**Tabletop hand exoskeleton for stroke rehabilitation**

**Who and why**
- Rehabilitation wards train paralysed left hands with a brain-computer system. When the patient thinks of moving, the hand must really move.
- They need a powered exoskeleton that stands on a table, supports the forearm and bends and straightens all five digits, each on its own.

**Movement**
- Fingers: at least 40° at the knuckle and 70° at the middle joint. Thumb: at least 40°.
- Full bend within 2 s.
- Push: 5 N at each finger's middle phalanx, 10 N at the thumb.
- The thumb's position must adjust to the patient.
- The forearm rests with up to 50 N.

**Safety**
- Never push with more than twice the figures above.
- Never bend a digit backwards past straight.
- A stop button within reach cuts the motors.

**Size and supply**
- Feet and base stand within 150 x 350 mm of table; the rest may overhang.
- Under 3 kg, so that a therapist carries it in one hand.
- 12 V from a medical mains adapter, 16 W at most; USB to the host computer.

**Use**
- Several half-hour sessions a day.
- Wiped with disinfectant. Everything that touches skin comes off without tools.
- The hospital workshop can change a worn drive.

**Business**
- 100 units a year.
- Unit cost aim: €3,500.
- Made by a small precision machine shop, which may buy in cut sheet and printed parts. No single tool may cost more than €500, and one fitter assembles the unit.

The designer's answer:

**Where the hand lies**

I start with the hand, because everything hangs on it. Palm down, the fingers would need room to curl beneath the hand, and the drives would stand on top, where the therapist wants to reach. With the thumb up, the fingers curl sideways over the table, gravity hardly loads them, and the drives lie beside the back of the hand. So the forearm lies in a cradle and the hand stands on edge against a shell.

**Turning a joint that I can't reach**

The machine must turn about the patient's own joints. A hinge beside each finger is simplest, but fingers about 20 mm wide lie 20 mm apart, so nothing fits between them. A curved rail over the knuckle has its centre in the right place, but its open sliding track collects lint and disinfectant, and it needs contour-milled guides and carriages. A double parallelogram gives the same remote centre with nothing but pinned bars and round holes, which suits a machine shop and the cost aim.

The first stage has two bars, 38 mm between pivots and 10 mm apart. Drop links of 15 mm put the centre 15 mm inside the first pivot, in the knuckle. A saddle on these links carries the first cuff. A second, smaller stage with 30 mm bars turns an outer saddle about a centre 45 mm further out, in the middle joint.

A separate motor for each middle joint would mean nine drives. At 0.2 A a finger drive and 0.15 A for the thumb they draw 1.75 A, or 21 W, which breaks the 16 W limit. So a gear pair in the first saddle drives the second stage: 18 and 12 teeth, ratio 1.5. The knuckle's 47° gives 70° more at the middle joint, which starts 10° bent and ends at 80°.

**Is one small actuator enough?**

The drive must fit a 20 mm pitch. I choose a bought linear actuator with a 15 mm case, 30 mm stroke, 31 N rated force and 13 mm/s without load. The finger planes fan by 4° each, so the cases stand slightly wider apart than the frames.

The rod pushes the upper bar through a bent arm. Its effective lever on the knuckle is 31 mm when straight and falls to 13 mm at full bend. In the direction of its push, the outer cuff moves about 91 mm per radian of knuckle when straight and 56 mm when bent. So 5 N there asks for 5 x 91 / 31 = 15 N at the start and 5 x 56 / 13 = 22 N at the end, before friction. On the thumb, 10 N at 27 mm over a lever of 17 mm asks for 16 N.

The fingers use 18.2 mm of stroke and the thumb 19.9 mm, which take 1.4 and 1.5 s without load. The finger linkage would pass dead centre at 21.5 mm, so a heel on the frame stops the upper bar before that. The rod's retracted end is the straight position, so only play lets the drive pull a finger backwards.

**Bars, pins and gears**

All bars are 4 mm wide in 7075. With 2 mm pins that leaves 1 mm of wall each side and no room for bushes, so I ream the holes, hard anodise the links and grease the eyes. Flat links are laser cut from 2.5 mm sheet. Forked bars and saddles are milled with 2.8 mm slots, so that coated sheet still turns freely. The linkages' 63 pivots are turned stainless rivets, spun over to a stop so that they don't pinch the forks.

The gears see the worst case. If a stiff middle joint takes all that the drive can give, it takes 33 N x 31 mm / 1.5 = 0.68 N m. On the pinion's 3 mm pitch radius that is about 230 N. Hence hardened 420 steel, 3 mm wide, with hexagon hubs pressed into the links. The tooth root sees about 610 MPa, under half the yield at 50 HRC; the flank pressure has yet to be calculated.

All four fingers share one linkage, and the thumb reuses its bars. That saves programs and fixtures, at a price that I name below.

**Holding the thumb**

The thumb drive hangs above the hand on four settings in series: a post that lifts 4 mm, a rod that slides 9 mm, a hinge with 30° each way and a swivel with 20° each way. The first three lock with knurled screws, the swivel with two countersunk ones.

A printed shell alone would be too soft to carry this. So a milled 6061 pedestal rises inside it as a spine, 20 x 5 mm, and takes the post in a close socket. Even at a lever of 150 mm, the thumb's 10 N bends it by 1.5 N m / 71 mm³ = 21 MPa beside its screw holes. Even the current limit's 29 N makes only 61 MPa, against a yield of about 275 MPa, so strength is no issue; the section is there for stiffness.

The shell itself is printed in PA12. A mould for it would cost far more than €500, and 100 a year would never repay it. For the same reason the cradle is 4 mm ABS sheet, cut and bent hot. With 50 N on its rear edge, 72 mm behind the yoke, even a flat sheet 93 mm wide would see only 15 MPa.

**What touches skin**

Pad and liner peel off hook tape, and the straps thread out of their slots. Each finger cuff is held by a small key that fingernails can pull; the thumb cuff has a screw turned by the fingers.

**Base, board and leads**

The base is a milled 6061 tray with a 4 mm lid, on four 55 mm suction cups. It holds an 80 x 120 mm board with five motor bridges. Each bridge limits its own current, at 0.2 A for a finger (33 N) and 0.15 A for the thumb (24 N), whatever the software does. The controller works out the torque from current and stroke, and backs off at 1.5 times the payload. The stop button opens the motor supply only, so the logic stays awake and prevents a restart on release.

Each actuator's 2 mm lead passes under its rear eye, runs down behind the frames and enters the lid through a split grommet. A loop inside lets the lid lift far enough to reach the plugs.

**Building and mending it**

Each digit is riveted together on the bench, from saddle to frame. The fitter bolts pedestal, yoke and carrier to the lid, slides the shell over the spine, and fits the finger units from the little finger upward with two screws each. The thumb unit drops in after them, and the cradle follows once the lid is screwed to the base. To change a drive, you take out the cross screw at the rod, bend the linkage and swing the actuator outward, which bares the frame's two screws. Once the unit is off the shell, the rear pin unscrews; the lead unplugs under the lid.

**Check against the brief**

- Finger bend: met on hands that fit the linkage, 47° and 80°, once the thumb mount is swung clear. The other way, the middle joint stops 10° short of straight, which misses the straightening in the brief. Is that enough for the wards? Outer saddles set 10° straighter would end at 1.5 x 47° = 70.5°, which play can bring below 70°, and leave no margin for play before the joint bends backwards. Thumb: met, 45°.
- Full bend in 2 s: met without load, 1.5 s at most; slower under load, to be tested. If speed falls evenly to zero at the 42 N stall, a finger pushing 5 N all the way takes about 2.4 s and the thumb pushing 10 N about 2.1 s: missed, so both need faster drives of equal force.
- Push of 5 and 10 N: met on paper on hands that fit the linkage, 22 N against 31 N rated on a finger, 16 N against the board's 24 N on the thumb; friction to be tested. The arm's offset adds to it, as it bends a finger's rod by up to 22 N x 21.5 mm = 0.47 N m, which must suit the actuator's side load limit.
- Thumb adjustment: met, by the four settings.
- Forearm 50 N: met by the cradle, 15 MPa against a yield of about 40 MPa; to be proved by test. On the rear edge, 96 mm behind the centres of the rear cups, the load tips the base with 4.8 N m; whether weight and suction hold it must be worked out.
- Twice the payload at most: missed. The controller holds 1.5 times on a finger that yields as a whole, but if only the middle joint is stiff, the outer cuff pushes with 7.5 N x 91 mm / (1.5 x 18 mm) = 25 N, and the first strap holds the finger back with 25 N x (45 + 18) mm / 31 mm = 51 N, so stiff hands need a lower setting. If the controller fails, the current limit alone allows about 11 N on a straight finger, nearly 40 N if only its middle joint is stiff (and nearly 80 N in its first strap), 33 N at the first cuff, 31 mm from the knuckle, if only the knuckle is stiff or the outer strap is off, and 29 N on the thumb. Both saddles of each finger and the thumb saddle need a force sensor that feels push and pull and cuts their drive without the controller's help, before either reaches 10 N on a finger or 20 N on the thumb. Trip points and overrun have to be tested, and the sensors cost room, wires and money.
- No bending backwards: not yet met. The middle joints stop 10° short, but 3 mm of play, 18 mm from the joint, takes nearly all of that. The actuator's own end stops knuckles and thumb just at straight, so how far play lets them past it must still be checked under load. Longer rod adapters must then stop them short by more than that, which costs some straightening.
- Stop button: it cuts the motors. On the base's left wall a therapist reaches it, but the patient's right hand must cross the forearm; unless trials show that this works, it must move to the right. The gearing then holds the digits where they are, so the patient is freed by opening the straps.
- Footprint: met, 135 x 312 mm over cups and base.
- Mass: 2.6 kg by estimate; to be weighed.
- Supply: met, 0.95 A for the motors and 0.09 A for logic, about 12.5 W. USB: met, through an isolated converter.
- Skin parts off without tools: met.
- Wiping and daily wear: to be tested, and the drives' heating in half-hour sessions compared with their permitted duty cycle. The linkage is open and its grease needs renewing.
- Drive change: met.
- €3,500: not costed. The shared linkage, laser-cut links, printed shell and bent cradle serve it.

Weak spots remain. The lined shell takes a hand 86 mm broad, so large hands are shut out. The 45 mm between joint centres is long for a little finger; on a small hand its outer strap stays loose or off. Which hand sizes must the machine take? Larger hands need a taller shell and pedestal, and small ones a shorter linkage for the little finger, at the price of more programs and fixtures. Play in the many pivots may add up to about 3 mm at the outer cuff. And with the thumb set for a pinch, the index meets it at about 25°, so for a full fist the therapist must first swing the thumb mount up and out, which takes a key.

To the buyer: the model below has none of these changes yet. No patient may use the machine until the force sensors and the earlier stops are built in and tested. Its release also waits for your answers to my two questions.

design.py (build123d, millimetres) builds the pieces and their assembly, and ends with product, the parts list, where each made piece names the folder of its shop programs. Its other words: bodies: what moves as one, the first standing still; joins: how the copies of a body hold; joints: a tree, each at 0 in the pose drawn; stops: copies that meet at the end of a range; loops: pins that close a linkage; couples: gears, screws, belts and cables; cables: drawn only; order: each copy with the way it comes from, and how far; show: about six seconds of the product at work; carries: the load of its use; yearly: how many are made in a year; spec: the ratings, loads, sizes and flows of such a product; drives: what moves each axis; tools: tool points with their payload. Part 1 of 3:

FILE: design.py
"""Tabletop rehabilitation exoskeleton for the left hand.

Five linear actuators bend the digits through double parallelograms, which turn each saddle about a
remote centre. On the fingers a pair of gears drives a second such stage, 45 further out; all four have one linkage.
+x is the back of the hand, +y the elbow.
"""

import math

from build123d import *


# ---------------------------------------------------------------- base
BASE_W, BASE_FRONT, BASE_REAR = 130, -146, 157
BASE_FRONT_R, BASE_REAR_R = 8, 20
FOOT_H, BODY_H, PLATE_T, PLATE_CHAMFER = 18, 34, 4, 1.5
WALL, FLOOR, POCKET_R = 5, 6, 7
DECK = FOOT_H + BODY_H + PLATE_T
LID_INSET, LID_BOSS, LID_HOLE_DEPTH = 6.5, 11, 11
LID_ROWS = (BASE_FRONT + 5.5, -45, 50, 121)
LID_SCREWS = [(side * (BASE_W / 2 - LID_INSET), y) for side in (-1, 1) for y in LID_ROWS]
CUP_D, CUP_STUD, BOSS_H = 55, 6, 2.5
CUPS = [(-40, -127), (40, -127), (-29, 126), (29, 126)]
PANEL_H = 17.5
PANEL_Z = FOOT_H + PANEL_H
STOP_Y, STOP_HOLE = 70, 16.2  # panel hole for a 16 mm switch
SOCKET_Y, SOCKET_HOLE = 22, 15.1  # panel hole for a push-pull socket, size 2B
SWITCH_Y, SWITCH_HOLE = 1, 7.1
JACK_Y, JACK_THREAD, JACK_PITCH = 72, 8, 1  # DC jack 5.5 x 2.1
GROMMET_AT, GROMMET_HOLE, GROMMET_BORE = (39, 12), 16, 6  # the hole passes the leads' plugs and the bore guides the leads
BOARD_AT, BOARD_W, BOARD_L, BOARD_T = (-5, -30), 80, 120, 1.6
BOARD_HOLES = [(sx * (BOARD_W / 2 - 4), sy * (BOARD_L / 2 - 4)) for sx in (-1, 1) for sy in (-1, 0, 1)]
BOARD_Z = FOOT_H + FLOOR + BOSS_H
LEAD_SOCKETS = [(27, -40 + 17 * k) for k in range(5)]  # on the board, one for each actuator
PANEL_SOCKETS = {"supply": (-23, 50), "switch": (-11, 50), "stop": (2, 50), "link": (17, 50)}
LEAD_D, LEAD_X, LEAD_Z, WIRE_D, WIRE_Z = 2, -8, 43, 1.4, 45.5

# ---------------------------------------------------------------- arm rest
REST_X = 7
CARRIER_W, CARRIER_FRONT, CARRIER_REAR, CARRIER_T = 46, -31, 150, 5
SEAT = DECK + CARRIER_T
YOKE_Y, YOKE_W, YOKE_TOP, YOKE_R, YOKE_CENTRE = 137, 26, 96, 52, 110
CRADLE_Z, CRADLE_T, CRADLE_FLAT, CRADLE_R, CRADLE_ANGLE = 74, 4, 12, 41, 80
CRADLE_FRONT, CRADLE_REAR, CRADLE_CORNERS = 74, 222, (22, 4)
CRADLE_SCREWS = [(0, YOKE_Y - 6.5), (0, YOKE_Y + 6.5)]
PAD_T, PAD_FLAT, PAD_R, PAD_ANGLE = 8, 8, 35, 109
PAD_FRONT, PAD_REAR, PAD_CORNERS = 72, 214, (38, 12)
ARM_STRAP_Y, ARM_STRAP_W, WEBBING_T = 187, 50, 1.5
ARM_SLOTS, ARM_SLOT_W = (71, 57), 3.6  # degrees up the cradle's side; the lower slots
PEDESTAL_Y, PEDESTAL_W, PEDESTAL_FOOT, PEDESTAL_TIP = -9.5, 20, (-15, 19), 2  # it rises inside the shell as its spine
SPINE_T, SPINE_COVER, SPINE_PLAY = 5, 2.4, 0.25
PEDESTAL_BOLTS = [(-7, PEDESTAL_Y), (11, PEDESTAL_Y)]
YOKE_BOLTS = [(REST_X - 15, YOKE_Y), (REST_X + 15, YOKE_Y)]

# ---------------------------------------------------------------- hand shell
SHELL_X, SHELL_TOP, SHELL_BOTTOM, SHELL_T = 33, 189, 76, 6
SHELL_TOP_R, SHELL_BOTTOM_R, SHELL_TIP, SHELL_TOE = 18, 22, -3, -33
SHELL_FRONT, SHELL_CHIN, SHELL_REAR = -50, -37, 8
SHELL_CROWN = ((-52, 0.9), (-22, 0), (10, 1.6))  # y, and how far the skin falls back there
ROOM_X, ROOM_FLOOR = SHELL_X - SHELL_T, SHELL_BOTTOM + SHELL_T
ROOM_ROOF, ROOF_ENDS, ROOF_FRONT = 176, ((5, 176, 7), (-4, 184)), -22  # behind the palm strap the roof is thick, and holds the thumb's post
ROOM_KNEE, ROOM_LEAN, ROOM_RADII = 116, 13, (16, 40, 15)  # the wall leans in with the little finger's frame
RIB_X, RIB_W, RIB_ENDS, SHELL_SCREWS = 35, 27, (116, 160), (125, 152)  # the rib over the spine, and the heights of its screws
LINER_T, LINER_FRONT, LINER_NOTCH, LINER_REAR, LINER_END, LINER_CURL = 4, -51, -23, 2, -9, 50
INSERT_L, PRINT_PLAY = 6, 0.5
PALM_STRAP_W, PALM_SKEW = 21, -17
PALM_PLACE = Pos(14.5, -29, 190) * Rot(0, 0, PALM_SKEW) * Rot(0, 14, 0)

# ---------------------------------------------------------------- linkage: x away from the hand, y to the wrist, origin at the first pivot
BAR_W, BLADE_T, SLOT_W, BAR_T, OUTER_T = 4, 2.5, 2.8, 8, 6  # the forks take blades of sheet as rolled, with their coat
FORK_DEPTH, TONGUE_T = 6, 5.3
HEEL_AT, HEEL_R, HEEL_FORK = 7.2, 1.3, 11.5  # the frame's heel stops the upper bar short of dead centre and lies in the lower bar's fork
PIN_D, PIN_PLAY, PIN_GRIP, PIN_SEAT, PIN_HEAD_D, PIN_HEAD_H = 2, 0.06, 0.02, 1.2, 4, 0.8  # hard anodising, 0.03 thick, closes the eyes to a play of 0.03; all but the head
PIN_TAIL_D, PIN_TAIL_H, PIN_HOLLOW_D, PIN_HOLLOW = 3, 0.4, 1.2, 0.4  # the hollow end is spun over outside the far cheek
BAR_L, BAR_GAP, DROP_L, DROP_GAP, BAR_ANGLE = 38, 10, 15, 12, -55
OUTER_L, OUTER_GAP, OUTER_DROP_L, OUTER_DROP_GAP = 30, 9, 16, 10
OUTER_ANGLE, OUTER_DROP_ANGLE, CURVE_RISE, MIDDLE_REST = -43, 15, 5, 10
MODULE, WHEEL_TEETH, PINION_TEETH, SHIFT, BACKLASH, GEAR_T = 0.5, 18, 12, 0.3, 0.03, 3  # only the pinion is shifted
HUB_AF, HUB_R = 3.6, 3.2
GEAR_GAP, GEAR_RATIO = MODULE * ((WHEEL_TEETH + PINION_TEETH) / 2 + SHIFT), WHEEL_TEETH / PINION_TEETH
KNUCKLE_T, SADDLE_T, SADDLE_SOLE, SADDLE_WEB, LOBE_R = 12, 8, -8.5, -2.8, 2.4
KEY_HEAD_L, KEY_HEAD_W, KEY_HEAD_H, KEY_X = 7.4, 3.2, 1.5, -5.5
KEY_L, KEY_W, KEY_H, KEY_FORK, KEY_PLAY, KEY_SPRING = 6.4, 2.5, 9.5, 3.6, 0.06, 0.08  # its two legs spring in the saddle's lower cheek
KNUCKLE_KEY_Y, MIDDLE_KEY_Y, THUMB_KEY_Y = -9.7, -7.5, -8.5
MIDDLE_FRONT, THUMB_FRONT, NOSE_L, NOSE_STEP = -18, -21.5, 4.5, 1.2
TANG_L, TANG_W, TANG_H = 9.8, 2.4, 6.2
CUFF_L, CUFF_SEAT, CUFF_ANGLE = 17, 10, 33  # the seat suits a finger 20 across
CUFF_WALL, TUNNEL_H = 1.1, 1.4
CUFF_R = CUFF_SEAT + 2 * CUFF_WALL + TUNNEL_H
STRAP_W, STRAP_T, STRAP_R = 11, 1, CUFF_SEAT + CUFF_WALL + 0.03
FRAME_W, FRAME_SOLE, FRAME_T, FRAME_SCREWS = 15, 8.3, 3, (20, 29)
THUMB_SOLE, THUMB_FRAME_T = 6.3, 4
FRAME_NOSE, FRAME_FORK, FRAME_NOTCH = (4.5, 11), 8.2, 15
FINGER_REAR, FINGER_OFFSET, FINGER_BEND = (58, 55), 21.5, 47
THUMB_REAR, THUMB_OFFSET, THUMB_BEND, THUMB_BAR_ANGLE = (56, 56.5), 23, 45, -46
BLOCK_L, BLOCK_W, BLOCK_T, BLOCK_BEVEL, CROSS_SCREW_AT, CROSS_DEPTH = 12, 10, 12, 1, 5.5, 8.7
FINGER_Z, FINGER_PITCH, FINGER_FAN, FINGER_SPREAD = 161, 20, 4, 6
FINGERS = {"index": (35, -30, 0), "middle": (38.5, -33, 8), "ring": (36, -32, 0), "little": (31, -19, 0)}  # x, y of the seat; bend as it stands

# ---------------------------------------------------------------- actuator: origin at the rear pin, the rod runs out along -y
CASE_REAR, CASE_STEP, CASE_FRONT, CASE_W = -5.5, -33.5, -42.5, 15
CASE_TOP, CASE_CHIN, CASE_BELLY = 7, -7.5, -11
EYE_R, EYE_W, EYE_HOLE, EYE_PIN, EYE_PIN_L = 4.5, 8, 4.25, 4, 14
TUBE_W, TUBE_REAR, TUBE_FRONT, NOSE_T, NOSE_PLUG = 12, -35, -75.5, 1.5, 5.5
ROD_D, ROD_FRONT, STROKE = 9, -78, 30
CASE_SCREWS = [(5.3, -7.5), (5.3, -31), (-9.3, -31)]
ADAPTER_THREAD, ADAPTER_FLANGE, ADAPTER_NECK, SPIGOT_D, SPIGOT_L = 10.5, 2, 2, 5, 8.5
BLOCK_REAR = ROD_FRONT - ADAPTER_FLANGE - ADAPTER_NECK

# ---------------------------------------------------------------- thumb mount
MOUNT_X, MOUNT_Y, MOUNT_Z = 17, -7.5, 195.5  # the middle of the clamp's bore
CLAMP_L, CLAMP_W, CLAMP_FOOT, CLAMP_TOP, CLAMP_BEVEL, CLAMP_SLIT, CLAMP_SCREW_Z = 18, 12, 5.2, 10.5, 3.5, 0.8, 4.9
POST_W, POST_T, POST_X, POST_Y, POST_END, POST_RECESS = 10, 5, -2, -2, -19.4, 1
POST_SCREW_Z, POST_LIFT, POST_LEAD, MOUNT_PLAY = -12.5, 4, 0.4, 0.04
POST_NOTCH = (POST_SCREW_Z - POST_LIFT - 1.5, POST_SCREW_Z + 1.5)
SLIDE_D, SLIDE_AF, SLIDE_L, SLIDE_FLAT, SLIDE_TRAVEL = 7, 5.6, 42, 2.8, (-6, 3)
HINGE_X, EAR_R, EAR_W, EAR_ROOT, TONGUE_W, SWING = -21.5, 4.5, 12, 9, 4, 30  # the slot runs on past the tongue, so that the screw can draw the ears shut
EAR_NECK, TONGUE_RELIEF = 2, 6.2  # one ear springs on a thin neck, and the tongue bears on its rim only
COLLAR_D, COLLAR_FROM, COLLAR_TO = 9, 4.7, 8.5
WING_TOP, WING_T, WING_NECK, WING_PIVOT, WING_TILT, HINGE_HOLE = 5, 4, -16, (-27, -7), -4, 4.1
SWIVEL_AT, SWIVEL_R, SWIVEL_REST, SWIVEL = 20, 10, -15, 20
STRIP_W, STRIP_T = 8, 3
KNOB_L, MOUNT_SCREW = 12, 4
POST_KNOB, CLAMP_KNOB, HINGE_KNOB = (3, 12, 2.5, 7.5), (MOUNT_SCREW, 16, 3.5, 9.5), (MOUNT_SCREW, 12, 3, 7.5)  # thread, head, its thickness, height; the first two DIN 464

# ISO 10642 countersunk screws: clearance hole and countersink
SUNK = {3: (3.4, 6.8), 4: (4.5, 9.1), 5: (5.5, 11.3)}
ORIGIN = Vector(0, 0)
LOW, HIGH = (Align.CENTER, Align.CENTER, Align.MIN), (Align.CENTER, Align.CENTER, Align.MAX)


# ================================================================ geometry of the linkages
def sin(angle):
    return math.sin(math.radians(angle))


def cos(angle):
    return math.cos(math.radians(angle))


def polar(r, angle):
    return Vector(r * cos(angle), r * sin(angle))


def turned(point, angle):
    return Vector(point).rotate(Axis.Z, angle)


class Digit:
    """The pivots of one digit in its own plane, bent so far at the knuckle.

    A, B: frame. C, D: lower bar. E: upper bar, coupler and rod arm. F, G, H, I: first saddle.
    J, K: front bar. L: curved bar. M, N: middle saddle. P: the actuator's rear pin.
    """

    def __init__(self, place, bend, thumb=False):
        self.place, self.bend, self.thumb = place, bend, thumb
        self.rest, self.offset = (THUMB_BAR_ANGLE, THUMB_OFFSET) if thumb else (BAR_ANGLE, FINGER_OFFSET)
        self.bar = self.rest - bend
        self.outer = OUTER_ANGLE - (1 + GEAR_RATIO) * bend
        self.outer_drop = OUTER_DROP_ANGLE - bend
        self.middle = -MIDDLE_REST - (1 + GEAR_RATIO) * bend
        p = self.pivots = {"A": Vector(0, 0), "B": Vector(BAR_GAP, 0), "P": Vector(THUMB_REAR if thumb else FINGER_REAR)}
        p["C"], p["D"] = polar(BAR_L - DROP_GAP, self.bar), polar(BAR_L, self.bar)
        p["E"], p["F"], p["G"] = p["D"] + p["B"], p["D"] - Vector(DROP_L, 0), p["C"] - Vector(DROP_L, 0)
        p["I"] = p["F"] + polar(GEAR_GAP, -90 - bend)
        p["H"] = p["I"] - polar(OUTER_GAP, self.outer_drop)
        p["J"], p["K"], p["L"] = (p[root] + polar(length, self.outer) for root, length in (("H", OUTER_L - OUTER_DROP_GAP), ("H", OUTER_L), ("I", OUTER_L)))
        p["M"], p["N"] = (p[root] - polar(OUTER_DROP_L, self.outer_drop) for root in "KJ")
        push = p["E"] - p["P"]
        self.swivel = 90 + math.degrees(math.atan2(push.Y, push.X) + math.asin(self.offset / push.length))

    def reach(self, bend):
        """From the rear pin to pivot E, along the actuator."""
        push = Vector(BAR_GAP, 0) + polar(BAR_L, self.rest - bend) - self.pivots["P"]
        return math.sqrt(push.length**2 - self.offset**2)

    def stroke(self, bend):
        """How far the rod runs from where it stands to that bend."""
        return self.reach(bend) - self.reach(self.bend)

    def at(self, pivot, angle=0, z=0):
        return self.place * Pos(self.pivots[pivot]) * Location((0, 0, z), (0, 0, angle))

    def way(self, angle):
        """A direction in the digit's plane."""
        return heading(self.place, polar(1, angle))

    @property
    def case(self):
        return self.at("P", self.swivel)

    @property
    def rod(self):
        return self.case * Pos(0, self.stroke(0))

    @property
    def cuffs(self):
        if self.thumb:
            return [self.at("G", -self.bend) * Pos(SADDLE_SOLE, THUMB_KEY_Y)]
        return [self.at("G", -self.bend) * Pos(SADDLE_SOLE, KNUCKLE_KEY_Y), self.at("N", self.middle) * Pos(SADDLE_SOLE, MIDDLE_KEY_Y)]


def point(place, *local):
    return list((place * Pos(*local)).position) if local else list(place.position)


def heading(place, local):
    return list((place * Pos(local)).position - place.position)


CLAMP_PLACE = Pos(MOUNT_X, MOUNT_Y, MOUNT_Z)
HINGE_PLACE = CLAMP_PLACE * Pos(HINGE_X, 0, 0)
WING_PLACE = HINGE_PLACE * Rot(0, WING_TILT, 0)
SWIVEL_PLACE = WING_PLACE * Pos(*WING_PIVOT, WING_TOP) * Rot(0, 0, SWIVEL_REST)
SEATS = {name: Pos(x, y, FINGER_Z - k * FINGER_PITCH) * Rot(k * FINGER_SPREAD, k * FINGER_FAN, 0) for k, (name, (x, y, _)) in enumerate(FINGERS.items())}
DIGITS = {name: Digit(seat * Pos(-FRAME_SOLE, -sum(FRAME_SCREWS) / 2), FINGERS[name][2]) for name, seat in SEATS.items()}
DIGITS["thumb"] = THUMB = Digit(SWIVEL_PLACE * Rot(0, -90, 0) * Pos(-THUMB_SOLE, -SWIVEL_AT), 0, thumb=True)
STRAIGHT = Digit(Location(), 0)
POST_PLACE = CLAMP_PLACE * Pos(POST_X, POST_Y, POST_SCREW_Z)
*INSERT_PLACES, SPINE_SCREW = [DIGITS[name].place * Pos(FRAME_SOLE, y) * Rot(0, 90, 0) for name in FINGERS for y in FRAME_SCREWS]  # the last frame's rear screw goes into the spine
SHELL_SCREW_PLACES = [Pos(RIB_X, PEDESTAL_Y, z) * Rot(0, 90, 0) for z in SHELL_SCREWS]
KNUCKLE_PIVOTS = {name: STRAIGHT.pivots[name] - STRAIGHT.pivots["G"] for name in "FGHI"}
MIDDLE_PIVOT = turned(polar(OUTER_DROP_GAP, OUTER_ANGLE), MIDDLE_REST)
THUMB_PIVOT = polar(DROP_GAP, THUMB_BAR_ANGLE)
WING_HOLES = [Vector(WING_PIVOT), Vector(WING_PIVOT) + polar(SWIVEL_R, 90 + SWIVEL_REST)]
FLAT_RUNOUT = math.sqrt((MOUNT_SCREW / 2) ** 2 - (CLAMP_SCREW_Z - SLIDE_D / 2) ** 2)  # from the clamp screw's axis to the end of the flat, at a stop


# ================================================================ sketches and features that several pieces share
def rounded(corners):
    """A polygon from (x, y) or (x, y, radius) corners."""
    with BuildSketch(mode=Mode.PRIVATE) as outline:
        Polygon(*[c[:2] for c in corners], align=None)
        for x, y, radius in (c for c in corners if len(c) == 3):
            fillet(outline.vertices().sort_by_distance((x, y, 0))[0], radius)
    face = outline.face()
    return face if face.normal_at().Z > 0 else -face


def belt(lobes):
    """The outline that runs anticlockwise round (x, y, radius) lobes; a negative radius is a hollow."""
    runs = []
    for a, b in zip(lobes, lobes[1:] + lobes[:1]):
        span = Vector(b[:2]) - Vector(a[:2])
        normal = math.degrees(math.atan2(span.Y, span.X) - math.acos((a[2] - b[2]) / span.length))
        runs.append((Vector(a[:2]) + polar(a[2], normal), Vector(b[:2]) + polar(b[2], normal)))
    lines = [Edge.make_line(*run) for run in runs]
    arcs = [Edge.make_tangent_arc(a @ 1, a % 1, b @ 0) for a, b in zip(lines, lines[1:] + lines[:1])]
    return Face(Wire(lines + arcs))


def bar_outline(length):
    with BuildSketch(mode=Mode.PRIVATE) as outline:
        with Locations((length / 2, 0)):
            SlotCenterToCenter(length, BAR_W)
    return outline.sketch


def band_sides(steps, thickness):
    """The two faces of a strip that starts along +x, seen edge-on. A step is a length, or (angle, inside radius) for a bend."""
    here, angle, sides = Vector(0, thickness / 2), 0, ([], [])
    for step in steps:
        if isinstance(step, tuple):
            turn, radius = step[0], math.copysign(step[1] + thickness / 2, step[0])
            centre = here + polar(radius, angle + 90)
            for side, off in zip(sides, (thickness / 2, -thickness / 2)):
                side.append(Edge.make_three_point_arc(*(centre + polar(radius - off, angle - 90 + turn * f) for f in (0, 0.5, 1))))
            angle += turn
            here = centre + polar(radius, angle - 90)
        else:
            for side, off in zip(sides, (thickness / 2, -thickness / 2)):
                side.append(Edge.make_line(here + polar(off, angle + 90), here + polar(off, angle + 90) + polar(step, angle)))
            here += polar(step, angle)
    return sides


def band(steps, thickness):
    sides = band_sides(steps, thickness)
    ends = [Edge.make_line(sides[0][k] @ end, sides[1][k] @ end) for k, end in ((0, 0), (-1, 1))]
    return Face(Wire(sides[0] + sides[1] + ends))


def steps_through(corners, thickness):
    """The steps of a strip whose middle runs through (u, v, inside radius) corners, and where it starts."""
    legs = [Vector(b[:2]) - Vector(a[:2]) for a, b in zip(corners, corners[1:])]
    angles = [math.degrees(math.atan2(leg.Y, leg.X)) for leg in legs]
    bends = [((b - a + 180) % 360 - 180, c[2]) for a, b, c in zip(angles, angles[1:], corners[1:])]
    setback = [0, *((r + thickness / 2) * math.tan(math.radians(abs(turn) / 2)) for turn, r in bends), 0]
    steps = [s for k, leg in enumerate(legs) for s in (leg.length - setback[k] - setback[k + 1], *bends[k : k + 1])]
    return steps, Pos(corners[0][0], 0, corners[0][1]) * Rot(0, -angles[0], 0) * Pos(0, 0, -thickness / 2)


def strip(steps, thickness, width):
    with BuildPart() as part:
        extrude(Plane.XZ * band(steps, thickness), width / 2, both=True)
    return part.part


def trough_side(radius, angle, front, rear, corners):
    rim = radius * (1 - cos(angle))
    return rounded([(front, -5), (rear, -5), (rear, rim, corners[1]), (front, rim, corners[0])])


def trough(flat, radius, angle, thickness, front, rear, corners, slots=()):
    """A flat floor with two rolled sides, whose edges are square to the sheet."""
    side_view = trough_side(radius, angle, front, rear, corners)
    for slot in slots:
        side_view -= slot
    arc = Edge.make_circle(radius, Plane.XZ, -90, angle - 85).moved(Pos(flat / 2, front - 1, radius))
    skin = (Face.extrude(arc, (0, rear - front + 2, 0)) & extrude(Plane.YZ * side_view, 2 * (flat + radius), both=True)).faces()[0]
    inward = skin.normal_at().dot(Vector(flat / 2, 0, radius) - skin.position_at(0.5, 0.5)) > 0
    wing = Solid.thicken(skin, thickness if inward else -thickness)
    with BuildPart() as part:
        with Locations((0, (front + rear) / 2)):
            Box(flat, rear - front, thickness, align=LOW)
        add(wing)
        add(wing.mirror(Plane.YZ))
    return part.part


def sunk_hole(size, depth):
    """The room of a countersunk screw whose head lies flush at z = 0."""
    hole, mouth = SUNK[size]
    with BuildPart(mode=Mode.PRIVATE) as room:
        with BuildSketch(Plane.XZ):
            Polygon((0, 0.5), (0, -depth), (hole / 2, -depth), (hole / 2, (hole - mouth) / 2), (mouth / 2, 0), (mouth / 2, 0.5), align=None)
        revolve(axis=Axis.Z)
    return room.part


def turned_piece(profile):
    """A round piece from (radius, z) corners."""
    with BuildPart() as part:
        with BuildSketch(Plane.XZ):
            add(rounded(profile))
        revolve(axis=Axis.Z)
    return part.part


# ================================================================ base
def base_outline():
    x = BASE_W / 2
    return rounded([(-x, BASE_FRONT, BASE_FRONT_R), (x, BASE_FRONT, BASE_FRONT_R), (x, BASE_REAR, BASE_REAR_R), (-x, BASE_REAR, BASE_REAR_R)])


def make_base_body():
    x, front, boss = BASE_W / 2 - WALL, BASE_FRONT + WALL, BASE_W / 2 - LID_BOSS
    side = [(x - 15, front, POCKET_R), (x, front + 15, POCKET_R)]
    for y in LID_ROWS[1:]:  # the wall swells round each screw of the top plate
        side += [(x, y - 8.5, POCKET_R), (boss, y - 3.5, 4), (boss, y + 3.5, 4), (x, y + 8.5, POCKET_R)]
    side.append((x, BASE_REAR - WALL, BASE_REAR_R - WALL))
    board_bosses = [(BOARD_AT[0] + u, BOARD_AT[1] + v) for u, v in BOARD_HOLES]
    with BuildPart() as part:
        extrude(base_outline(), BODY_H)
        with BuildSketch(Plane.XY.offset(FLOOR)):
            add(rounded(side + [(-u, v, r) for u, v, r in reversed(side)]))
        extrude(amount=BODY_H, mode=Mode.SUBTRACT)
        with BuildSketch(Plane.XY.offset(FLOOR)):
            with Locations(*board_bosses):
                Circle(3.5)
        extrude(amount=BOSS_H)
        with Locations(*CUPS):
            Cylinder(3, FLOOR, align=LOW, mode=Mode.SUBTRACT)
        with Locations(*board_bosses):
            Cylinder(1.5, FLOOR + BOSS_H, align=LOW, mode=Mode.SUBTRACT)
        with Locations(*[(u, v, BODY_H) for u, v in LID_SCREWS]):
            Cylinder(1.5, LID_HOLE_DEPTH - 2, align=HIGH, mode=Mode.SUBTRACT)
            Cylinder(1.25, LID_HOLE_DEPTH, align=HIGH, mode=Mode.SUBTRACT)
        for side_x, y, d in ((1, STOP_Y, STOP_HOLE), (1, SOCKET_Y, SOCKET_HOLE), (1, SWITCH_Y, SWITCH_HOLE), (-1, JACK_Y, JACK_THREAD)):
            with Locations((side_x * (BASE_W - WALL) / 2, y, PANEL_H)):
                Cylinder(d / 2, WALL, rotation=(0, 90, 0), mode=Mode.SUBTRACT)
    return part.part


def make_top_plate():
    with BuildPart() as part:
        extrude(base_outline(), PLATE_T)
        chamfer(part.edges().group_by(Axis.Z)[-1], PLATE_CHAMFER)
        with Locations(*[(x, y, PLATE_T) for x, y in LID_SCREWS]):
            add(sunk_hole(3, PLATE_T), mode=Mode.SUBTRACT)
        with Locations(*PEDESTAL_BOLTS, *YOKE_BOLTS):
            Cylinder(SUNK[5][0] / 2, PLATE_T, align=LOW, mode=Mode.SUBTRACT)
        with Locations(GROMMET_AT):
            Cylinder(GROMMET_HOLE / 2, PLATE_T, align=LOW, mode=Mode.SUBTRACT)
    return part.part


def make_carrier():
    far, near, neck = REST_X - CARRIER_W / 2, REST_X + CARRIER_W / 2, PEDESTAL_FOOT[1]
    outline = rounded([(far, CARRIER_FRONT, 4), (neck, CARRIER_FRONT, 4), (neck, 10, 20), (near, 35, 20), (near, CARRIER_REAR, 4), (far, CARRIER_REAR, 4)])
    with BuildPart() as part:
        with BuildSketch():
            add(outline)
            with Locations(*PEDESTAL_BOLTS, *YOKE_BOLTS):
                Circle(SUNK[5][0] / 2, mode=Mode.SUBTRACT)
        extrude(amount=CARRIER_T)
    return part.part


def make_yoke():
    floor, top = CRADLE_Z - SEAT, YOKE_TOP - SEAT
    with BuildPart() as part:
        with BuildSketch(Plane.XZ):
            with Locations((0, YOKE_CENTRE - SEAT)):
                SlotCenterToCenter(CRADLE_FLAT, 2 * YOKE_R)
            with Locations((0, floor + CRADLE_R)):
                SlotCenterToCenter(CRADLE_FLAT, 2 * CRADLE_R, mode=Mode.SUBTRACT)
            Rectangle(2 * BASE_W, top, align=(Align.CENTER, Align.MIN), mode=Mode.INTERSECT)
        extrude(amount=YOKE_W / 2, both=True)
        for holes, size in (([(x - REST_X, y) for x, y in YOKE_BOLTS], 5), (CRADLE_SCREWS, 4)):
            with Locations(*[(x, y - YOKE_Y) for x, y in holes]):
                Cylinder(size / 2, floor + 3, align=LOW, mode=Mode.SUBTRACT)
    return part.part


def cradle_slots():
    return [Pos(ARM_STRAP_Y, CRADLE_R * (1 - cos(a))) * RectangleRounded(ARM_STRAP_W + 2, ARM_SLOT_W * sin(a), 1) for a in ARM_SLOTS]


def make_cradle():
    sheet = trough(CRADLE_FLAT, CRADLE_R, CRADLE_ANGLE, CRADLE_T, CRADLE_FRONT, CRADLE_REAR, CRADLE_CORNERS, cradle_slots())
    with BuildPart() as part:
        add(sheet)
        with Locations(*[(x, y, CRADLE_T) for x, y in CRADLE_SCREWS]):
            add(sunk_hole(4, CRADLE_T), mode=Mode.SUBTRACT)
    return part.part


def make_cradle_pad():
    return trough(PAD_FLAT, PAD_R, PAD_ANGLE, PAD_T, PAD_FRONT, PAD_REAR, PAD_CORNERS)


def on_cradle(gap, angle, radius=WEBBING_T):
    """A corner of the strap, so far outside the cradle's wall and so many degrees up its side."""
    return CRADLE_FLAT / 2 + (CRADLE_R + gap) * sin(angle), CRADLE_Z + CRADLE_R - (CRADLE_R + gap) * cos(angle), radius


# The forearm strap folds back on its own hooks through the far slots and crosses the arm. The two near slots grip it as a buckle does, and its end hangs to the table.
ARM_WEAVE = [(27, 140, 34), on_cradle(0.9, 84, 6), on_cradle(0.9, ARM_SLOTS[0]), *(on_cradle(-CRADLE_T - 1.3, a) for a in ARM_SLOTS)]
ARM_STRAP, ARM_STRAP_START = steps_through(
    [(-x, z, r) for x, z, r in [on_cradle(2.4, 82), on_cradle(2.6, 70, 12), on_cradle(2.6, ARM_SLOTS[1]), *reversed(ARM_WEAVE)]] + ARM_WEAVE + [on_cradle(6, ARM_SLOTS[1], 6), (54, 60, 100), (73, 12, 30), (103, 1.2)], WEBBING_T)


def make_forearm_strap():
    return strip(ARM_STRAP, WEBBING_T, ARM_STRAP_W)


# ================================================================ hand shell
def shell_section(inset):
    """The room inside a line that runs so far under the shell's skin."""
    x, top, bottom = SHELL_X - inset, SHELL_TOP - inset, SHELL_BOTTOM + inset
    return rounded([(SHELL_TOE - 2, bottom), (x, bottom, SHELL_BOTTOM_R - inset), (x, top, SHELL_TOP_R - inset), (SHELL_TOE - 2, top)])


def leaning(z):
    """The inside of the shell's wall below its knee."""
    return ROOM_X - (ROOM_KNEE - z) * sin(ROOM_LEAN) / cos(ROOM_LEAN)


def hand_room():
    """Lined, it takes a hand 86 broad, and lies 10 from the centres of the outer knuckles."""
    wall = [(leaning(ROOM_FLOOR), ROOM_FLOOR), (ROOM_X, ROOM_KNEE), (ROOM_X, ROOM_ROOF)]
    return rounded([(SHELL_TOE - 5, ROOM_FLOOR), *[(*corner, r) for corner, r in zip(wall, ROOM_RADII)], *ROOF_ENDS, (SHELL_TOE - 5, ROOF_ENDS[1][1])])


def spine_back(play=0):
    """The outer edge of the pedestal, from its foot to the top of its head."""
    foot, back, bend = PEDESTAL_FOOT[1], ROOM_X + SPINE_T, ROOM_FLOOR + 10
    corners = [(foot, SEAT), (foot, SHELL_BOTTOM - 1, 8), (leaning(bend) + SPINE_T + 0.5, bend, 12), (back, ROOM_KNEE, 40), (back, RIB_ENDS[1] - 4, 20), (SHELL_X - SPINE_COVER, RIB_ENDS[1] + 6, 20)]
    return [(x + play, *rest) for x, *rest in corners] + [(SHELL_X - SPINE_COVER + play, SHELL_TOP - SPINE_COVER + play, SHELL_TOP_R - SPINE_COVER)]


def pedestal_outline():
    waist = ROOM_KNEE + 10
    with BuildSketch(mode=Mode.PRIVATE) as outline:
        add(rounded([*spine_back(), (PEDESTAL_TIP, SHELL_TOP - SPINE_COVER, 1), (PEDESTAL_TIP, waist), (PEDESTAL_FOOT[0], waist), (PEDESTAL_FOOT[0], SEAT)]))
        add(hand_room(), mode=Mode.SUBTRACT)
    return outline.face()


def make_pedestal():
    """It carries the thumb's post and the shell, and bears on the carrier with metal only."""
    with BuildPart() as part:
        extrude(Plane.XZ.offset(-PEDESTAL_Y) * pedestal_outline(), PEDESTAL_W / 2, both=True)
        with Locations(POST_PLACE):
            Box(POST_W, POST_T, 20, mode=Mode.SUBTRACT)
            Cylinder(1.5, 20, rotation=(0, 90, 0), align=LOW, mode=Mode.SUBTRACT)
            Cylinder(SUNK[3][0] / 2, 20, rotation=(0, 90, 0), align=HIGH, mode=Mode.SUBTRACT)
        with Locations(SPINE_SCREW, *SHELL_SCREW_PLACES):
            Cylinder(1.5, 2 * SPINE_T, align=HIGH, mode=Mode.SUBTRACT)
        with Locations(*[(x, y, SEAT) for x, y in PEDESTAL_BOLTS]):
            Cylinder(2.5, BOLT_THREAD, align=LOW, mode=Mode.SUBTRACT)
            Cylinder(2.1, BOLT_HOLE, align=LOW, mode=Mode.SUBTRACT)
    return part.part


# The palm strap folds back on its own hooks through a slot above the hand, crosses the palm, and does the same through a slot below.
PALM_STRAP, PALM_STRAP_START = steps_through([(-24, -9.4), (-19, -5.7, 6), (-13, -11.4, 1.5), (0.5, -11.4, 1.5), (0.5, 1, 1.5), (-32, 1, 24), (-32, -66, 60), (-12, -106, 8), (-12, -124, 1.5), (-24, -124, 1.5), (-25, -90)], WEBBING_T)
PALM_SLOTS, PALM_LUG = [PALM_PLACE * Pos(0, 0.5, -4), PALM_PLACE * Pos(0, -12, -114)], (36, 18)  # the lower slot and the lug round it
SEAT_DEPTH, BOLT_THREAD, BOLT_HOLE = 14, 14, 17  # how far the frames' seats reach into the wall; the holes for the pedestal's bolts


def make_hand_shell():
    waist = (SHELL_TOP + SHELL_BOTTOM) / 2
    with BuildPart() as part:
        loft([Plane.XZ.offset(-y) * shell_section(fall) for y, fall in SHELL_CROWN])
        with BuildSketch(Plane.XY.offset(waist), mode=Mode.PRIVATE) as above:
            add(rounded([(40, SHELL_FRONT), (30, SHELL_FRONT, 8), (23, -39, 20), (SHELL_TIP, -30, 6), (SHELL_TIP, 2, 10), (20, SHELL_REAR, 30), (40, SHELL_REAR)]))
        with BuildSketch(Plane.YZ, mode=Mode.PRIVATE) as below:
            add(rounded([(SHELL_FRONT, waist), (SHELL_FRONT, 122, 15), (SHELL_CHIN, 106, 15), (SHELL_CHIN, SEAT), (SHELL_REAR, SEAT), (SHELL_REAR, waist)]))
        with BuildSketch(mode=Mode.PRIVATE) as toe:
            add(rounded([(40, -60), (SHELL_TOE + 8, -60), (SHELL_TOE + 8, -15), (PEDESTAL_FOOT[0], -15), (PEDESTAL_FOOT[0], SHELL_REAR + 0.5, 6), (40, SHELL_REAR + 0.5)]))
        lower = extrude(below.sketch, 50, both=True, mode=Mode.PRIVATE) & extrude(toe.sketch, waist + 1, mode=Mode.PRIVATE)
        add(extrude(above.sketch, 60, mode=Mode.PRIVATE) + lower, mode=Mode.INTERSECT)
        with BuildSketch(Plane.XY.offset(SHELL_BOTTOM - 0.5)):  # the lug round the palm strap's lower slot
            with Locations(tuple(PALM_SLOTS[1].position)[:2]):
                RectangleRounded(*PALM_LUG, 4, rotation=PALM_SKEW)
        extrude(amount=SHELL_T + 2)
        with BuildSketch(Plane.XZ.offset(-PEDESTAL_Y)):
            add(rounded([(ROOM_X + 2, RIB_ENDS[0] - 12), (RIB_X, RIB_ENDS[0], 10), (RIB_X, RIB_ENDS[1], 10), (ROOM_X + 2, RIB_ENDS[1] + 16)]))
        extrude(amount=RIB_W / 2, both=True)
        for seat in SEATS.values():  # a seat for each finger's frame, and room for its sole
            with BuildSketch(Plane(seat * Rot(0, 90, 0))):
                RectangleRounded(FRAME_W - 1, 26, 3)
            extrude(amount=-SEAT_DEPTH)
        for seat in SEATS.values():
            with Locations(seat):
                Box(10, 50, FRAME_W + 1, align=(Align.MIN, Align.CENTER, Align.CENTER), mode=Mode.SUBTRACT)
        extrude(Plane.XZ * hand_room(), 80, both=True, mode=Mode.SUBTRACT)
        with BuildSketch(Plane.XZ.offset(-ROOF_FRONT)):  # the thin roof, round which the palm strap folds
            add(rounded([(SHELL_TOE, waist), (ROOM_X, waist), (ROOM_X, SHELL_TOP - SHELL_T, SHELL_TOP_R - SHELL_T), (SHELL_TOE, SHELL_TOP - SHELL_T)]))
        extrude(amount=40, mode=Mode.SUBTRACT)
        with BuildSketch(Plane.XZ.offset(-PEDESTAL_Y)):  # the channel by which it slides over the pedestal
            back = spine_back(SPINE_PLAY)
            add(rounded([*back, (SHELL_TOE - 5, back[-1][1]), (SHELL_TOE - 5, SEAT)]))
        extrude(amount=PEDESTAL_W / 2 + SPINE_PLAY, both=True, mode=Mode.SUBTRACT)
        with Locations(*[place * Pos(0, 0, ROOM_X + SPINE_T - RIB_X) for place in SHELL_SCREW_PLACES]):  # it bears on the spine round its screws
            Cylinder(5, 1, align=LOW)
        with Locations(*SHELL_SCREW_PLACES):
            add(sunk_hole(3, SPINE_T), mode=Mode.SUBTRACT)
        with Locations(POST_PLACE):
            Box(POST_W + PRINT_PLAY, POST_T + PRINT_PLAY, 20, mode=Mode.SUBTRACT)
            Cylinder(2, 20, rotation=(0, 90, 0), align=LOW, mode=Mode.SUBTRACT)
        with Locations(*INSERT_PLACES, SPINE_SCREW):
            Cylinder(2, SEAT_DEPTH, align=HIGH, mode=Mode.SUBTRACT)
        with Locations(*PALM_SLOTS):
            Box(PALM_STRAP_W + 2, 3, 18, mode=Mode.SUBTRACT)
    return part.part


# The liner lies under the edge of the hand, rises behind it, covers the thick roof, and peeps out at the knuckles. Its origin is on the shell's floor.
LINER_TURNS = (90 - ROOM_LEAN, ROOM_LEAN, 90)
SETBACKS = [r * sin(turn / 2) / cos(turn / 2) for r, turn in zip(ROOM_RADII, LINER_TURNS)]
LINER_BENDS = [(turn, r - LINER_T) for r, turn in zip(ROOM_RADII, LINER_TURNS)]
LINER_RISE = (ROOM_KNEE + SETBACKS[1] - ROOM_FLOOR, ROOM_ROOF - SETBACKS[2] - ROOM_FLOOR)  # its upright stretch
LINER = [leaning(ROOM_FLOOR) - SETBACKS[0] - LINER_END, LINER_BENDS[0], (ROOM_KNEE - ROOM_FLOOR) / cos(ROOM_LEAN) - SETBACKS[0] - SETBACKS[1], LINER_BENDS[1],
         LINER_RISE[1] - LINER_RISE[0], LINER_BENDS[2], ROOM_X - SETBACKS[2] - PEDESTAL_TIP]


def liner_side(low, rise, curl, high):
    """Its edges, as (y, height or length) corners."""
    return [(SHELL_CHIN + 2, low), (SHELL_CHIN + 2, rise), (LINER_FRONT, rise + 14, 8), (LINER_FRONT, curl), (LINER_NOTCH, curl), (LINER_NOTCH, high), (LINER_REAR, high), (LINER_REAR, low)]


def make_shell_liner():
    band_of_foam, side = strip(LINER, LINER_T, -2 * LINER_FRONT + 2), rounded(liner_side(-1, LINER_RISE[0], 100, 101))
    with BuildPart() as part:
        add(band_of_foam)
        extrude(Plane.YZ * side, 50, both=True, mode=Mode.INTERSECT)
        with BuildSketch(Plane.XZ.offset(-LINER_NOTCH)):  # the notch for the palm strap
            with Locations((ROOM_X - SETBACKS[2] - LINER_END, LINER_RISE[1])):
                Polygon((0, 0), polar(30, LINER_CURL), (-30, 30), (-30, 0), align=None)
        extrude(amount=40, mode=Mode.SUBTRACT)
    return part.part


def make_palm_strap():
    return strip(PALM_STRAP, WEBBING_T, PALM_STRAP_W)


# ================================================================ frames
FINGER_STOP, THUMB_STOP = BAR_ANGLE - FINGER_BEND, THUMB_BAR_ANGLE - THUMB_BEND  # the bars' angle at the full bend


def frame_outline(rear, stop, sole, thickness):
    x, y = rear
    top, r = sole + thickness, BAR_W / 2 + 0.2
    heel, hollow = (Vector(BAR_GAP, 0) + polar(along, stop) + polar(BAR_W / 2 + radius, stop - 90) for along, radius in ((HEEL_AT, HEEL_R), (2 * r + 0.2, -r)))
    return belt([(0, 0, r), (heel.X, heel.Y, HEEL_R), (hollow.X, hollow.Y, -r), (BAR_GAP, 0, r), (top + 6, 7, -6), (top + 3, y - 19, -3), (x - 15, y - 5, -4), (x - 6.6, y - 1, -2.2), (x, y, 4), (x + 0.5, y + 2, 3.5),
                 (x - 18.5, y - 4.5, 10), (sole + 3, y - 12.5, 3), (sole - 2.2, r + 3.3, -2.2)])


def frame_nose():
    """Seen from the sole: what is taken off one side, so that the frame enters the bars as a blade."""
    return rounded([(-HEEL_FORK, BLADE_T / 2), (FRAME_NOSE[0], BLADE_T / 2, 3.2), (FRAME_NOSE[1], FRAME_W / 2, 12), (FRAME_NOSE[1] + 6, FRAME_W / 2), (FRAME_NOSE[1] + 6, FRAME_W), (-HEEL_FORK, FRAME_W)])


def frame_blank(rear, stop, sole, thickness):
    """What the finger's and the thumb's frame share: blade, sole, post and fork."""
    x, y = rear
    with BuildPart() as part:
        with BuildSketch():
            add(frame_outline(rear, stop, sole, thickness))
            with Locations(rear):  # reamed in the upper cheek, tapped in the lower, and both plugged for the coat
                Circle(EYE_PIN / 2, mode=Mode.SUBTRACT)
            with Locations((0, 0), (BAR_GAP, 0)):
                Circle(PIN_D / 2, mode=Mode.SUBTRACT)
        extrude(amount=FRAME_W / 2, both=True)
        with BuildSketch(Plane.YZ):
            add(frame_nose())
            mirror(about=Plane.XZ)
        extrude(amount=20, both=True, mode=Mode.SUBTRACT)
        with Locations((x - FRAME_NOTCH, y, 0)):  # the fork, deep enough for the lead to pass under the eye
            Box(30, 30, FRAME_FORK, align=(Align.MIN, Align.CENTER, Align.CENTER), mode=Mode.SUBTRACT)
    return part.part


def make_finger_frame():
    with BuildPart() as part:
        add(frame_blank(FINGER_REAR, FINGER_STOP, FRAME_SOLE, FRAME_T))
        with Locations(*[Pos(FRAME_SOLE + FRAME_T, y) * Rot(0, 90, 0) for y in FRAME_SCREWS]):
            add(sunk_hole(3, FRAME_T), mode=Mode.SUBTRACT)
    return part.part


def make_thumb_frame():
    with BuildPart() as part:
        add(frame_blank(THUMB_REAR, THUMB_STOP, THUMB_SOLE, THUMB_FRAME_T))
        with BuildSketch(Plane.YZ.offset(THUMB_SOLE)):
            with Locations((SWIVEL_AT, 0)):
                Circle(SUNK[3][0] / 2)
            run = SWIVEL - math.degrees(2 * math.asin((SUNK[3][0] - 3) / 4 / SWIVEL_R))  # the screw meets the slot's ends at the full swivel
            SlotArc(Edge.make_circle(SWIVEL_R, Plane((SWIVEL_AT, 0, 0)), -run, run), SUNK[3][0])
        extrude(amount=THUMB_FRAME_T, mode=Mode.SUBTRACT)
    return part.part


# ================================================================ bars
def forked_bar(length, thickness, holes, slots, blade=None):
    """slots: (from, to, width) along the bar. blade: up to there the bar is thinned to enter a saddle."""
    with BuildPart() as part:
        with BuildSketch():
            add(bar_outline(length))
            with Locations(*[(x, 0) for x in holes]):
                Circle(PIN_D / 2, mode=Mode.SUBTRACT)
        extrude(amount=thickness / 2, both=True)
        for start, end, width in slots:
            with Locations(((start + end) / 2, 0)):
                Box(end - start, 2 * BAR_W, width, mode=Mode.SUBTRACT)
        if blade:
            with Locations(*[(blade, 0, side * (BLADE_T + thickness) / 2) for side in (-1, 1)]):
                Box(length, 2 * BAR_W, thickness, align=(Align.MAX, Align.CENTER, Align.CENTER), mode=Mode.SUBTRACT)
    return part.part


LOWER_HOLES, UPPER_HOLES = (0, BAR_L - DROP_GAP, BAR_L), (0, BAR_L)
LOWER_SLOTS = [(-BAR_W, HEEL_FORK, SLOT_W), (BAR_L - DROP_GAP - FORK_DEPTH, BAR_L + BAR_W, SLOT_W)]
UPPER_SLOTS = [(-BAR_W, FORK_DEPTH, SLOT_W), (BAR_L - FORK_DEPTH, BAR_L + BAR_W, TONGUE_T + 0.1)]
OUTER_HOLES, OUTER_DROP_HOLES = (0, OUTER_DROP_L, OUTER_DROP_L + OUTER_GAP), (0, OUTER_DROP_L)
OUTER_BLADE, OUTER_DROP_BLADE = 7.5, 4.5
OUTER_SLOTS = [(OUTER_DROP_L - FORK_DEPTH, OUTER_DROP_L + OUTER_GAP + BAR_W, SLOT_W)]


def make_lower_bar():
    return forked_bar(BAR_L, BAR_T, LOWER_HOLES, LOWER_SLOTS)


def make_upper_bar():
    return forked_bar(BAR_L, BAR_T, UPPER_HOLES, UPPER_SLOTS)


def make_outer_coupler():
    return forked_bar(OUTER_DROP_L + OUTER_GAP, OUTER_T, OUTER_HOLES, OUTER_SLOTS, OUTER_BLADE)


def make_outer_drop_link():
    return forked_bar(OUTER_DROP_L, OUTER_T, OUTER_DROP_HOLES, OUTER_SLOTS, OUTER_DROP_BLADE)


def hexagon(angle=0):
    return [tuple(polar(HUB_AF / 2 / cos(30), angle + 60 * k))[:2] for k in range(6)]


def blade(outline, holes, hub=None):
    """A flat link. hub: the angle of the hexagon by which a gear drives it, which is plugged for the coat."""
    with BuildPart() as part:
        with BuildSketch() as sketch:
            add(outline)
            if hub is not None:
                Circle(HUB_R)
                fillet([v for v in sketch.vertices() if v.X > 0 and abs(Vector(v).length - HUB_R) < 1e-3], 1.5)
                Polygon(*hexagon(hub), align=None, mode=Mode.SUBTRACT)
            with Locations(*[(x, 0) for x in holes]):
                Circle(PIN_D / 2, mode=Mode.SUBTRACT)
        extrude(amount=BLADE_T / 2, both=True)
    return part.part


COUPLER_HOLES, DROP_HOLES, FRONT_HOLES = (0, DROP_L, DROP_L + BAR_GAP), (0, DROP_L), (0, OUTER_L - OUTER_DROP_GAP, OUTER_L)


def make_gear_coupler():
    return blade(bar_outline(DROP_L + BAR_GAP), COUPLER_HOLES[1:], hub=0)


def make_thumb_coupler():
    return blade(bar_outline(DROP_L + BAR_GAP), COUPLER_HOLES)


def make_drop_link():
    return blade(bar_outline(DROP_L), DROP_HOLES)


def make_front_bar():
    return blade(bar_outline(OUTER_L), FRONT_HOLES)


def make_curved_bar():
    with BuildSketch() as outline:
        SlotArc(Edge.make_three_point_arc((0, 0), (OUTER_L / 2, CURVE_RISE), (OUTER_L, 0)), BAR_W)
    return blade(outline.sketch, [OUTER_L], hub=-OUTER_ANGLE)


def arm_rear(digit):
    """The back of the rod arm's block, from pivot E."""
    return digit.reach(0) + BLOCK_REAR


ARM_STEP, ARM_FORK = 2.6, 3  # from pivot E: the tongue's shoulder and the bottom of its slot


def arm_leg(digit):
    """The angle of the rod arm's leg, which lies in line with the upper bar when the digit is straight."""
    return digit.rest - Digit(Location(), 0, digit.thumb).swivel


def arm_outline(digit):
    rear, leg, half = arm_rear(digit), arm_leg(digit), BAR_W / 2
    front, near, far = rear - BLOCK_L, digit.offset - BLOCK_W / 2, digit.offset + BLOCK_W / 2
    knee = (-front - half * cos(leg)) / -sin(leg)
    outside, inside = polar(half, leg - 90), polar(half, leg + 90)
    notch = inside + polar(min(knee, 0.6 * knee + 2.5), leg)
    with BuildSketch(mode=Mode.PRIVATE) as outline:
        add(rounded([tuple(outside)[:2], ((outside + polar(knee, leg)).X, front, 4), (far, front, 0.5), (far, rear, 0.5), (near - 1, rear, 1), (notch.X, notch.Y, 1.7), tuple(inside)[:2]]))
        Circle(half)
    return outline.face()

def rod_arm(digit):
    rear, leg, outline = arm_rear(digit), arm_leg(digit), arm_outline(digit)
    near, far = digit.offset - BLOCK_W / 2, digit.offset + BLOCK_W / 2
    with BuildPart() as part:
        with BuildSketch():
            add(outline)
            Circle(PIN_D / 2, mode=Mode.SUBTRACT)
        extrude(amount=BLOCK_T / 2, both=True)
        with BuildSketch(Plane.XZ):
            add(rounded([(-5, BAR_T / 2), (near - (BLOCK_T - BAR_T) / 2, BAR_T / 2), (near, BLOCK_T / 2), (far - BLOCK_BEVEL, BLOCK_T / 2),
                         (far + BLOCK_BEVEL, BLOCK_T / 2 - 2 * BLOCK_BEVEL), (far + BLOCK_BEVEL, BLOCK_T), (-5, BLOCK_T)]))
            mirror(about=Plane.XZ)
        extrude(amount=20, both=True, mode=Mode.SUBTRACT)
        with Locations(*[Rot(0, 0, leg) * Pos(ARM_STEP - 3, 0, side * (TONGUE_T + BAR_T) / 2) for side in (-1, 1)]):
            Box(6, BAR_W + 1, BAR_T, mode=Mode.SUBTRACT)
        with Locations(Rot(0, 0, leg) * Pos(ARM_FORK - 3, 0)):
            Box(6, BAR_W + 1, SLOT_W, mode=Mode.SUBTRACT)
        with Locations((digit.offset, rear)):
            Cylinder(SPIGOT_D / 2, SPIGOT_L + 0.5, rotation=(90, 0, 0), align=LOW, mode=Mode.SUBTRACT)
        with Locations(Pos(far, rear - CROSS_SCREW_AT) * Rot(0, 90, 0)):
            add(sunk_hole(3, CROSS_DEPTH), mode=Mode.SUBTRACT)
    return part.part


def make_finger_rod_arm():
    return rod_arm(STRAIGHT)


def make_thumb_rod_arm():
    return rod_arm(THUMB)


# ================================================================ saddles: origin at the rear pivot, the sole toward -x
def saddle_web(key_y):
    """What joins the two cheeks: the front and rear of the web round the cuff's tang."""
    return key_y - TANG_L / 2 - 2, key_y + TANG_L / 2 + 2


def saddle(outline, thickness, pivots, key_y, nose=None):
    front, rear = saddle_web(key_y)
    with BuildPart() as part:
        with BuildSketch():
            add(outline)
            with Locations(*pivots):
                Circle(PIN_D / 2, mode=Mode.SUBTRACT)
        extrude(amount=thickness / 2, both=True)
        with BuildSketch():  # the slot in which the links swing
            Rectangle(60, 60)
            add(rounded([(-40, front), (SADDLE_WEB, front, 1), (SADDLE_WEB, rear, 1), (-40, rear)]), mode=Mode.SUBTRACT)
        extrude(amount=SLOT_W / 2, both=True, mode=Mode.SUBTRACT)
        with BuildSketch(Plane.YZ.offset(SADDLE_SOLE)):
            with Locations((key_y, 0)):
                SlotOverall(TANG_L + PRINT_PLAY, TANG_W + PRINT_PLAY)
        extrude(amount=SADDLE_WEB - SADDLE_SOLE + 0.2, mode=Mode.SUBTRACT)
        if nose:
            with Locations(*[(0, nose, side * (thickness - NOSE_STEP)) for side in (-1, 1)]):
                Box(30, 20, thickness, align=(Align.CENTER, Align.MAX, Align.CENTER), mode=Mode.SUBTRACT)
    return part.part


def key_slot(key_y):
    """Free in the upper cheek; the lower one squeezes the key's legs."""
    with BuildPart(mode=Mode.PRIVATE) as room:
        for length, reach in ((KEY_L + 0.3, KNUCKLE_T), (KEY_L, -KNUCKLE_T)):
            with BuildSketch():
                with Locations((KEY_X, key_y)):
                    SlotOverall(length, KEY_W, rotation=90)
            extrude(amount=reach)
    return room.part


GEAR_RECESS = KNUCKLE_PIVOTS["F"].X - MODULE * (WHEEL_TEETH + 2) / 2 - 0.2


def make_knuckle_saddle():
    f, g, h, i = (KNUCKLE_PIVOTS[name] for name in "FGHI")
    outline = belt([(SADDLE_SOLE + 0.8, -2.3, 0.8), (SADDLE_SOLE + 0.8, -19.2, 0.8), (h.X, h.Y, LOBE_R), (2.2, -20.5, -1.6), (i.X, i.Y, 3.7), (f.X, f.Y, 6), (4, -2.5, -1.6), (0, 0, LOBE_R)])
    with BuildPart() as part:
        add(saddle(outline, KNUCKLE_T, [f, g, h, i], KNUCKLE_KEY_Y))
        with Locations((GEAR_RECESS, f.Y, -SLOT_W / 2)):
            Box(20, 40, GEAR_T, align=(Align.MIN, Align.CENTER, Align.MAX), mode=Mode.SUBTRACT)
        add(key_slot(KNUCKLE_KEY_Y), mode=Mode.SUBTRACT)
    return part.part


def outer_saddle(pivot, key_y, rear, front):
    outline = belt([(SADDLE_SOLE + 0.8, rear - 0.8, 0.8), (SADDLE_SOLE + 0.8, front + 2.3, 0.8), (-5.5, front + 1, 1), (1, front + 1, 1), (3.6, front + 4.4, 1), (4.6, front + 8, -1.6),
                    (pivot.X, pivot.Y, LOBE_R + 0.2), (pivot.X / 2 + 0.9, pivot.Y / 2 + 1.5, -1.6), (0, 0, LOBE_R)])
    return saddle(outline, SADDLE_T, [ORIGIN, pivot], key_y, nose=front + NOSE_L)


def make_middle_saddle():
    with BuildPart() as part:
        add(outer_saddle(MIDDLE_PIVOT, MIDDLE_KEY_Y, 2.2, MIDDLE_FRONT))
        add(key_slot(MIDDLE_KEY_Y), mode=Mode.SUBTRACT)
    return part.part


SIDE_SCREW_D = 2.5


def make_thumb_saddle():
    with BuildPart() as part:
        add(outer_saddle(THUMB_PIVOT, THUMB_KEY_Y, -1.5, THUMB_FRONT))
        with Locations((KEY_X, THUMB_KEY_Y)):
            Cylinder(SIDE_SCREW_D / 2, SADDLE_T, mode=Mode.SUBTRACT)
    return part.part


def key_shank():
    with BuildSketch(mode=Mode.PRIVATE) as shank:
        SlotOverall(KEY_L + KEY_SPRING, KEY_W - KEY_PLAY, rotation=90)
    return shank.face()


def make_cuff_key():
    """Origin under the head. It is pulled up by the fingernails, with 5 to 15 N, and frees the cuff."""
    with BuildPart() as part:
        with BuildSketch():
            SlotOverall(KEY_HEAD_L, KEY_HEAD_W, rotation=90)
        extrude(amount=KEY_HEAD_H)
        chamfer(part.edges().group_by(Axis.Z)[-1], 0.3)
        extrude(key_shank(), KEY_H, dir=(0, 0, -1))
        chamfer(part.edges().group_by(Axis.Z)[0], 0.3)
        with Locations((0, 0, -0.5)):
            Box(KEY_HEAD_W, KEY_FORK, KEY_H, align=HIGH, mode=Mode.SUBTRACT)
    return part.part


def cuff(eye):
    """Origin on the saddle's sole. The strap runs through a curved tunnel; the tang has an eye for what holds it."""
    with BuildPart() as part:
        with BuildSketch(Plane.XZ) as end_view:
            with Locations((-CUFF_R, 0)):
                Circle(CUFF_R)
            Rectangle(3, SADDLE_T, align=(Align.MAX, Align.CENTER))
            with Locations((-CUFF_R, 0)):
                Circle(CUFF_SEAT, mode=Mode.SUBTRACT)
                Polygon((0, 0), polar(30, -CUFF_ANGLE), polar(30, CUFF_ANGLE), align=None, mode=Mode.INTERSECT)
            fillet(end_view.vertices().group_by(Axis.X)[0], 0.6)
        extrude(amount=CUFF_L / 2, both=True)
        with BuildSketch(Plane.XZ):
            with Locations((-CUFF_R, 0)):
                Circle(CUFF_R - CUFF_WALL)
                Circle(CUFF_SEAT + CUFF_WALL, mode=Mode.SUBTRACT)
        extrude(amount=STRAP_W / 2 + 0.5, both=True, mode=Mode.SUBTRACT)
        with BuildSketch(Plane.YZ):
            SlotOverall(TANG_L, TANG_W)
        extrude(amount=TANG_H)
        extrude(Pos(KEY_X - SADDLE_SOLE, 0) * eye, TANG_W, both=True, mode=Mode.SUBTRACT)
    return part.part


def make_cuff():
    return cuff(SlotOverall(KEY_L + PRINT_PLAY, KEY_W + PRINT_PLAY, rotation=90))


def make_thumb_cuff():
    return cuff(Circle((SIDE_SCREW_D + PRINT_PLAY) / 2))


def strap_steps(width, depth, lap, *tail):
    """Hook-and-loop tape round a digit so wide and deep: under it, through the cuff, over it, and lapped on itself. Also gives its place in the cuff."""
    layer, turn, half = STRAP_T + 0.1, 90 - CUFF_ANGLE, width / 2
    mouth = Vector(-CUFF_R, 0) + polar(STRAP_R, CUFF_ANGLE) + polar(STRAP_T, 90 + CUFF_ANGLE)
    palm = CUFF_SEAT - CUFF_R - depth + half
    under, over = ((side - mouth.Y) / (1 - sin(CUFF_ANGLE)) for side in (half, half + layer))
    low, high = (mouth.X - r * cos(CUFF_ANGLE) - palm for r in (under, over))
    steps = [high, (180, half), low, (turn, under), STRAP_T, (2 * CUFF_ANGLE, STRAP_R), STRAP_T, (turn, over), high, (lap, half + layer), *tail]
    return steps, Pos(palm + high, 0, half + STRAP_T) * Rot(0, 180, 0)


# Cut 105, 98 and 110 long, they still lap 25 on a first phalanx 23 across, a middle one of 20 and a thumb of 25. They stand as drawn tight on a slim hand.
FINGER_STRAP, FINGER_STRAP_PLACE = strap_steps(16, 19, 115, 1, (-150, 1.5), 10)
MIDDLE_STRAP, MIDDLE_STRAP_PLACE = strap_steps(15, 17, 180, 5.5)
THUMB_STRAP, THUMB_STRAP_PLACE = strap_steps(17, 23, 95, 1, (-40, 3), 9)
TAIL_R = 5


def tape(steps):
    """Its free end is cut round."""
    square, (inner, outer) = strip(steps, STRAP_T, STRAP_W), band_sides(steps, STRAP_T)
    end = (inner[-1] @ 1 + outer[-1] @ 1) / 2
    with BuildPart() as part:
        add(square)
        fillet([min(part.edges(), key=lambda e: (e.center() - Vector(end.X, side * STRAP_W / 2, end.Y)).length) for side in (-1, 1)], TAIL_R)
    return part.part


def make_finger_strap():
    return tape(FINGER_STRAP)


def make_middle_strap():
    return tape(MIDDLE_STRAP)


def make_thumb_strap():
    return tape(THUMB_STRAP)
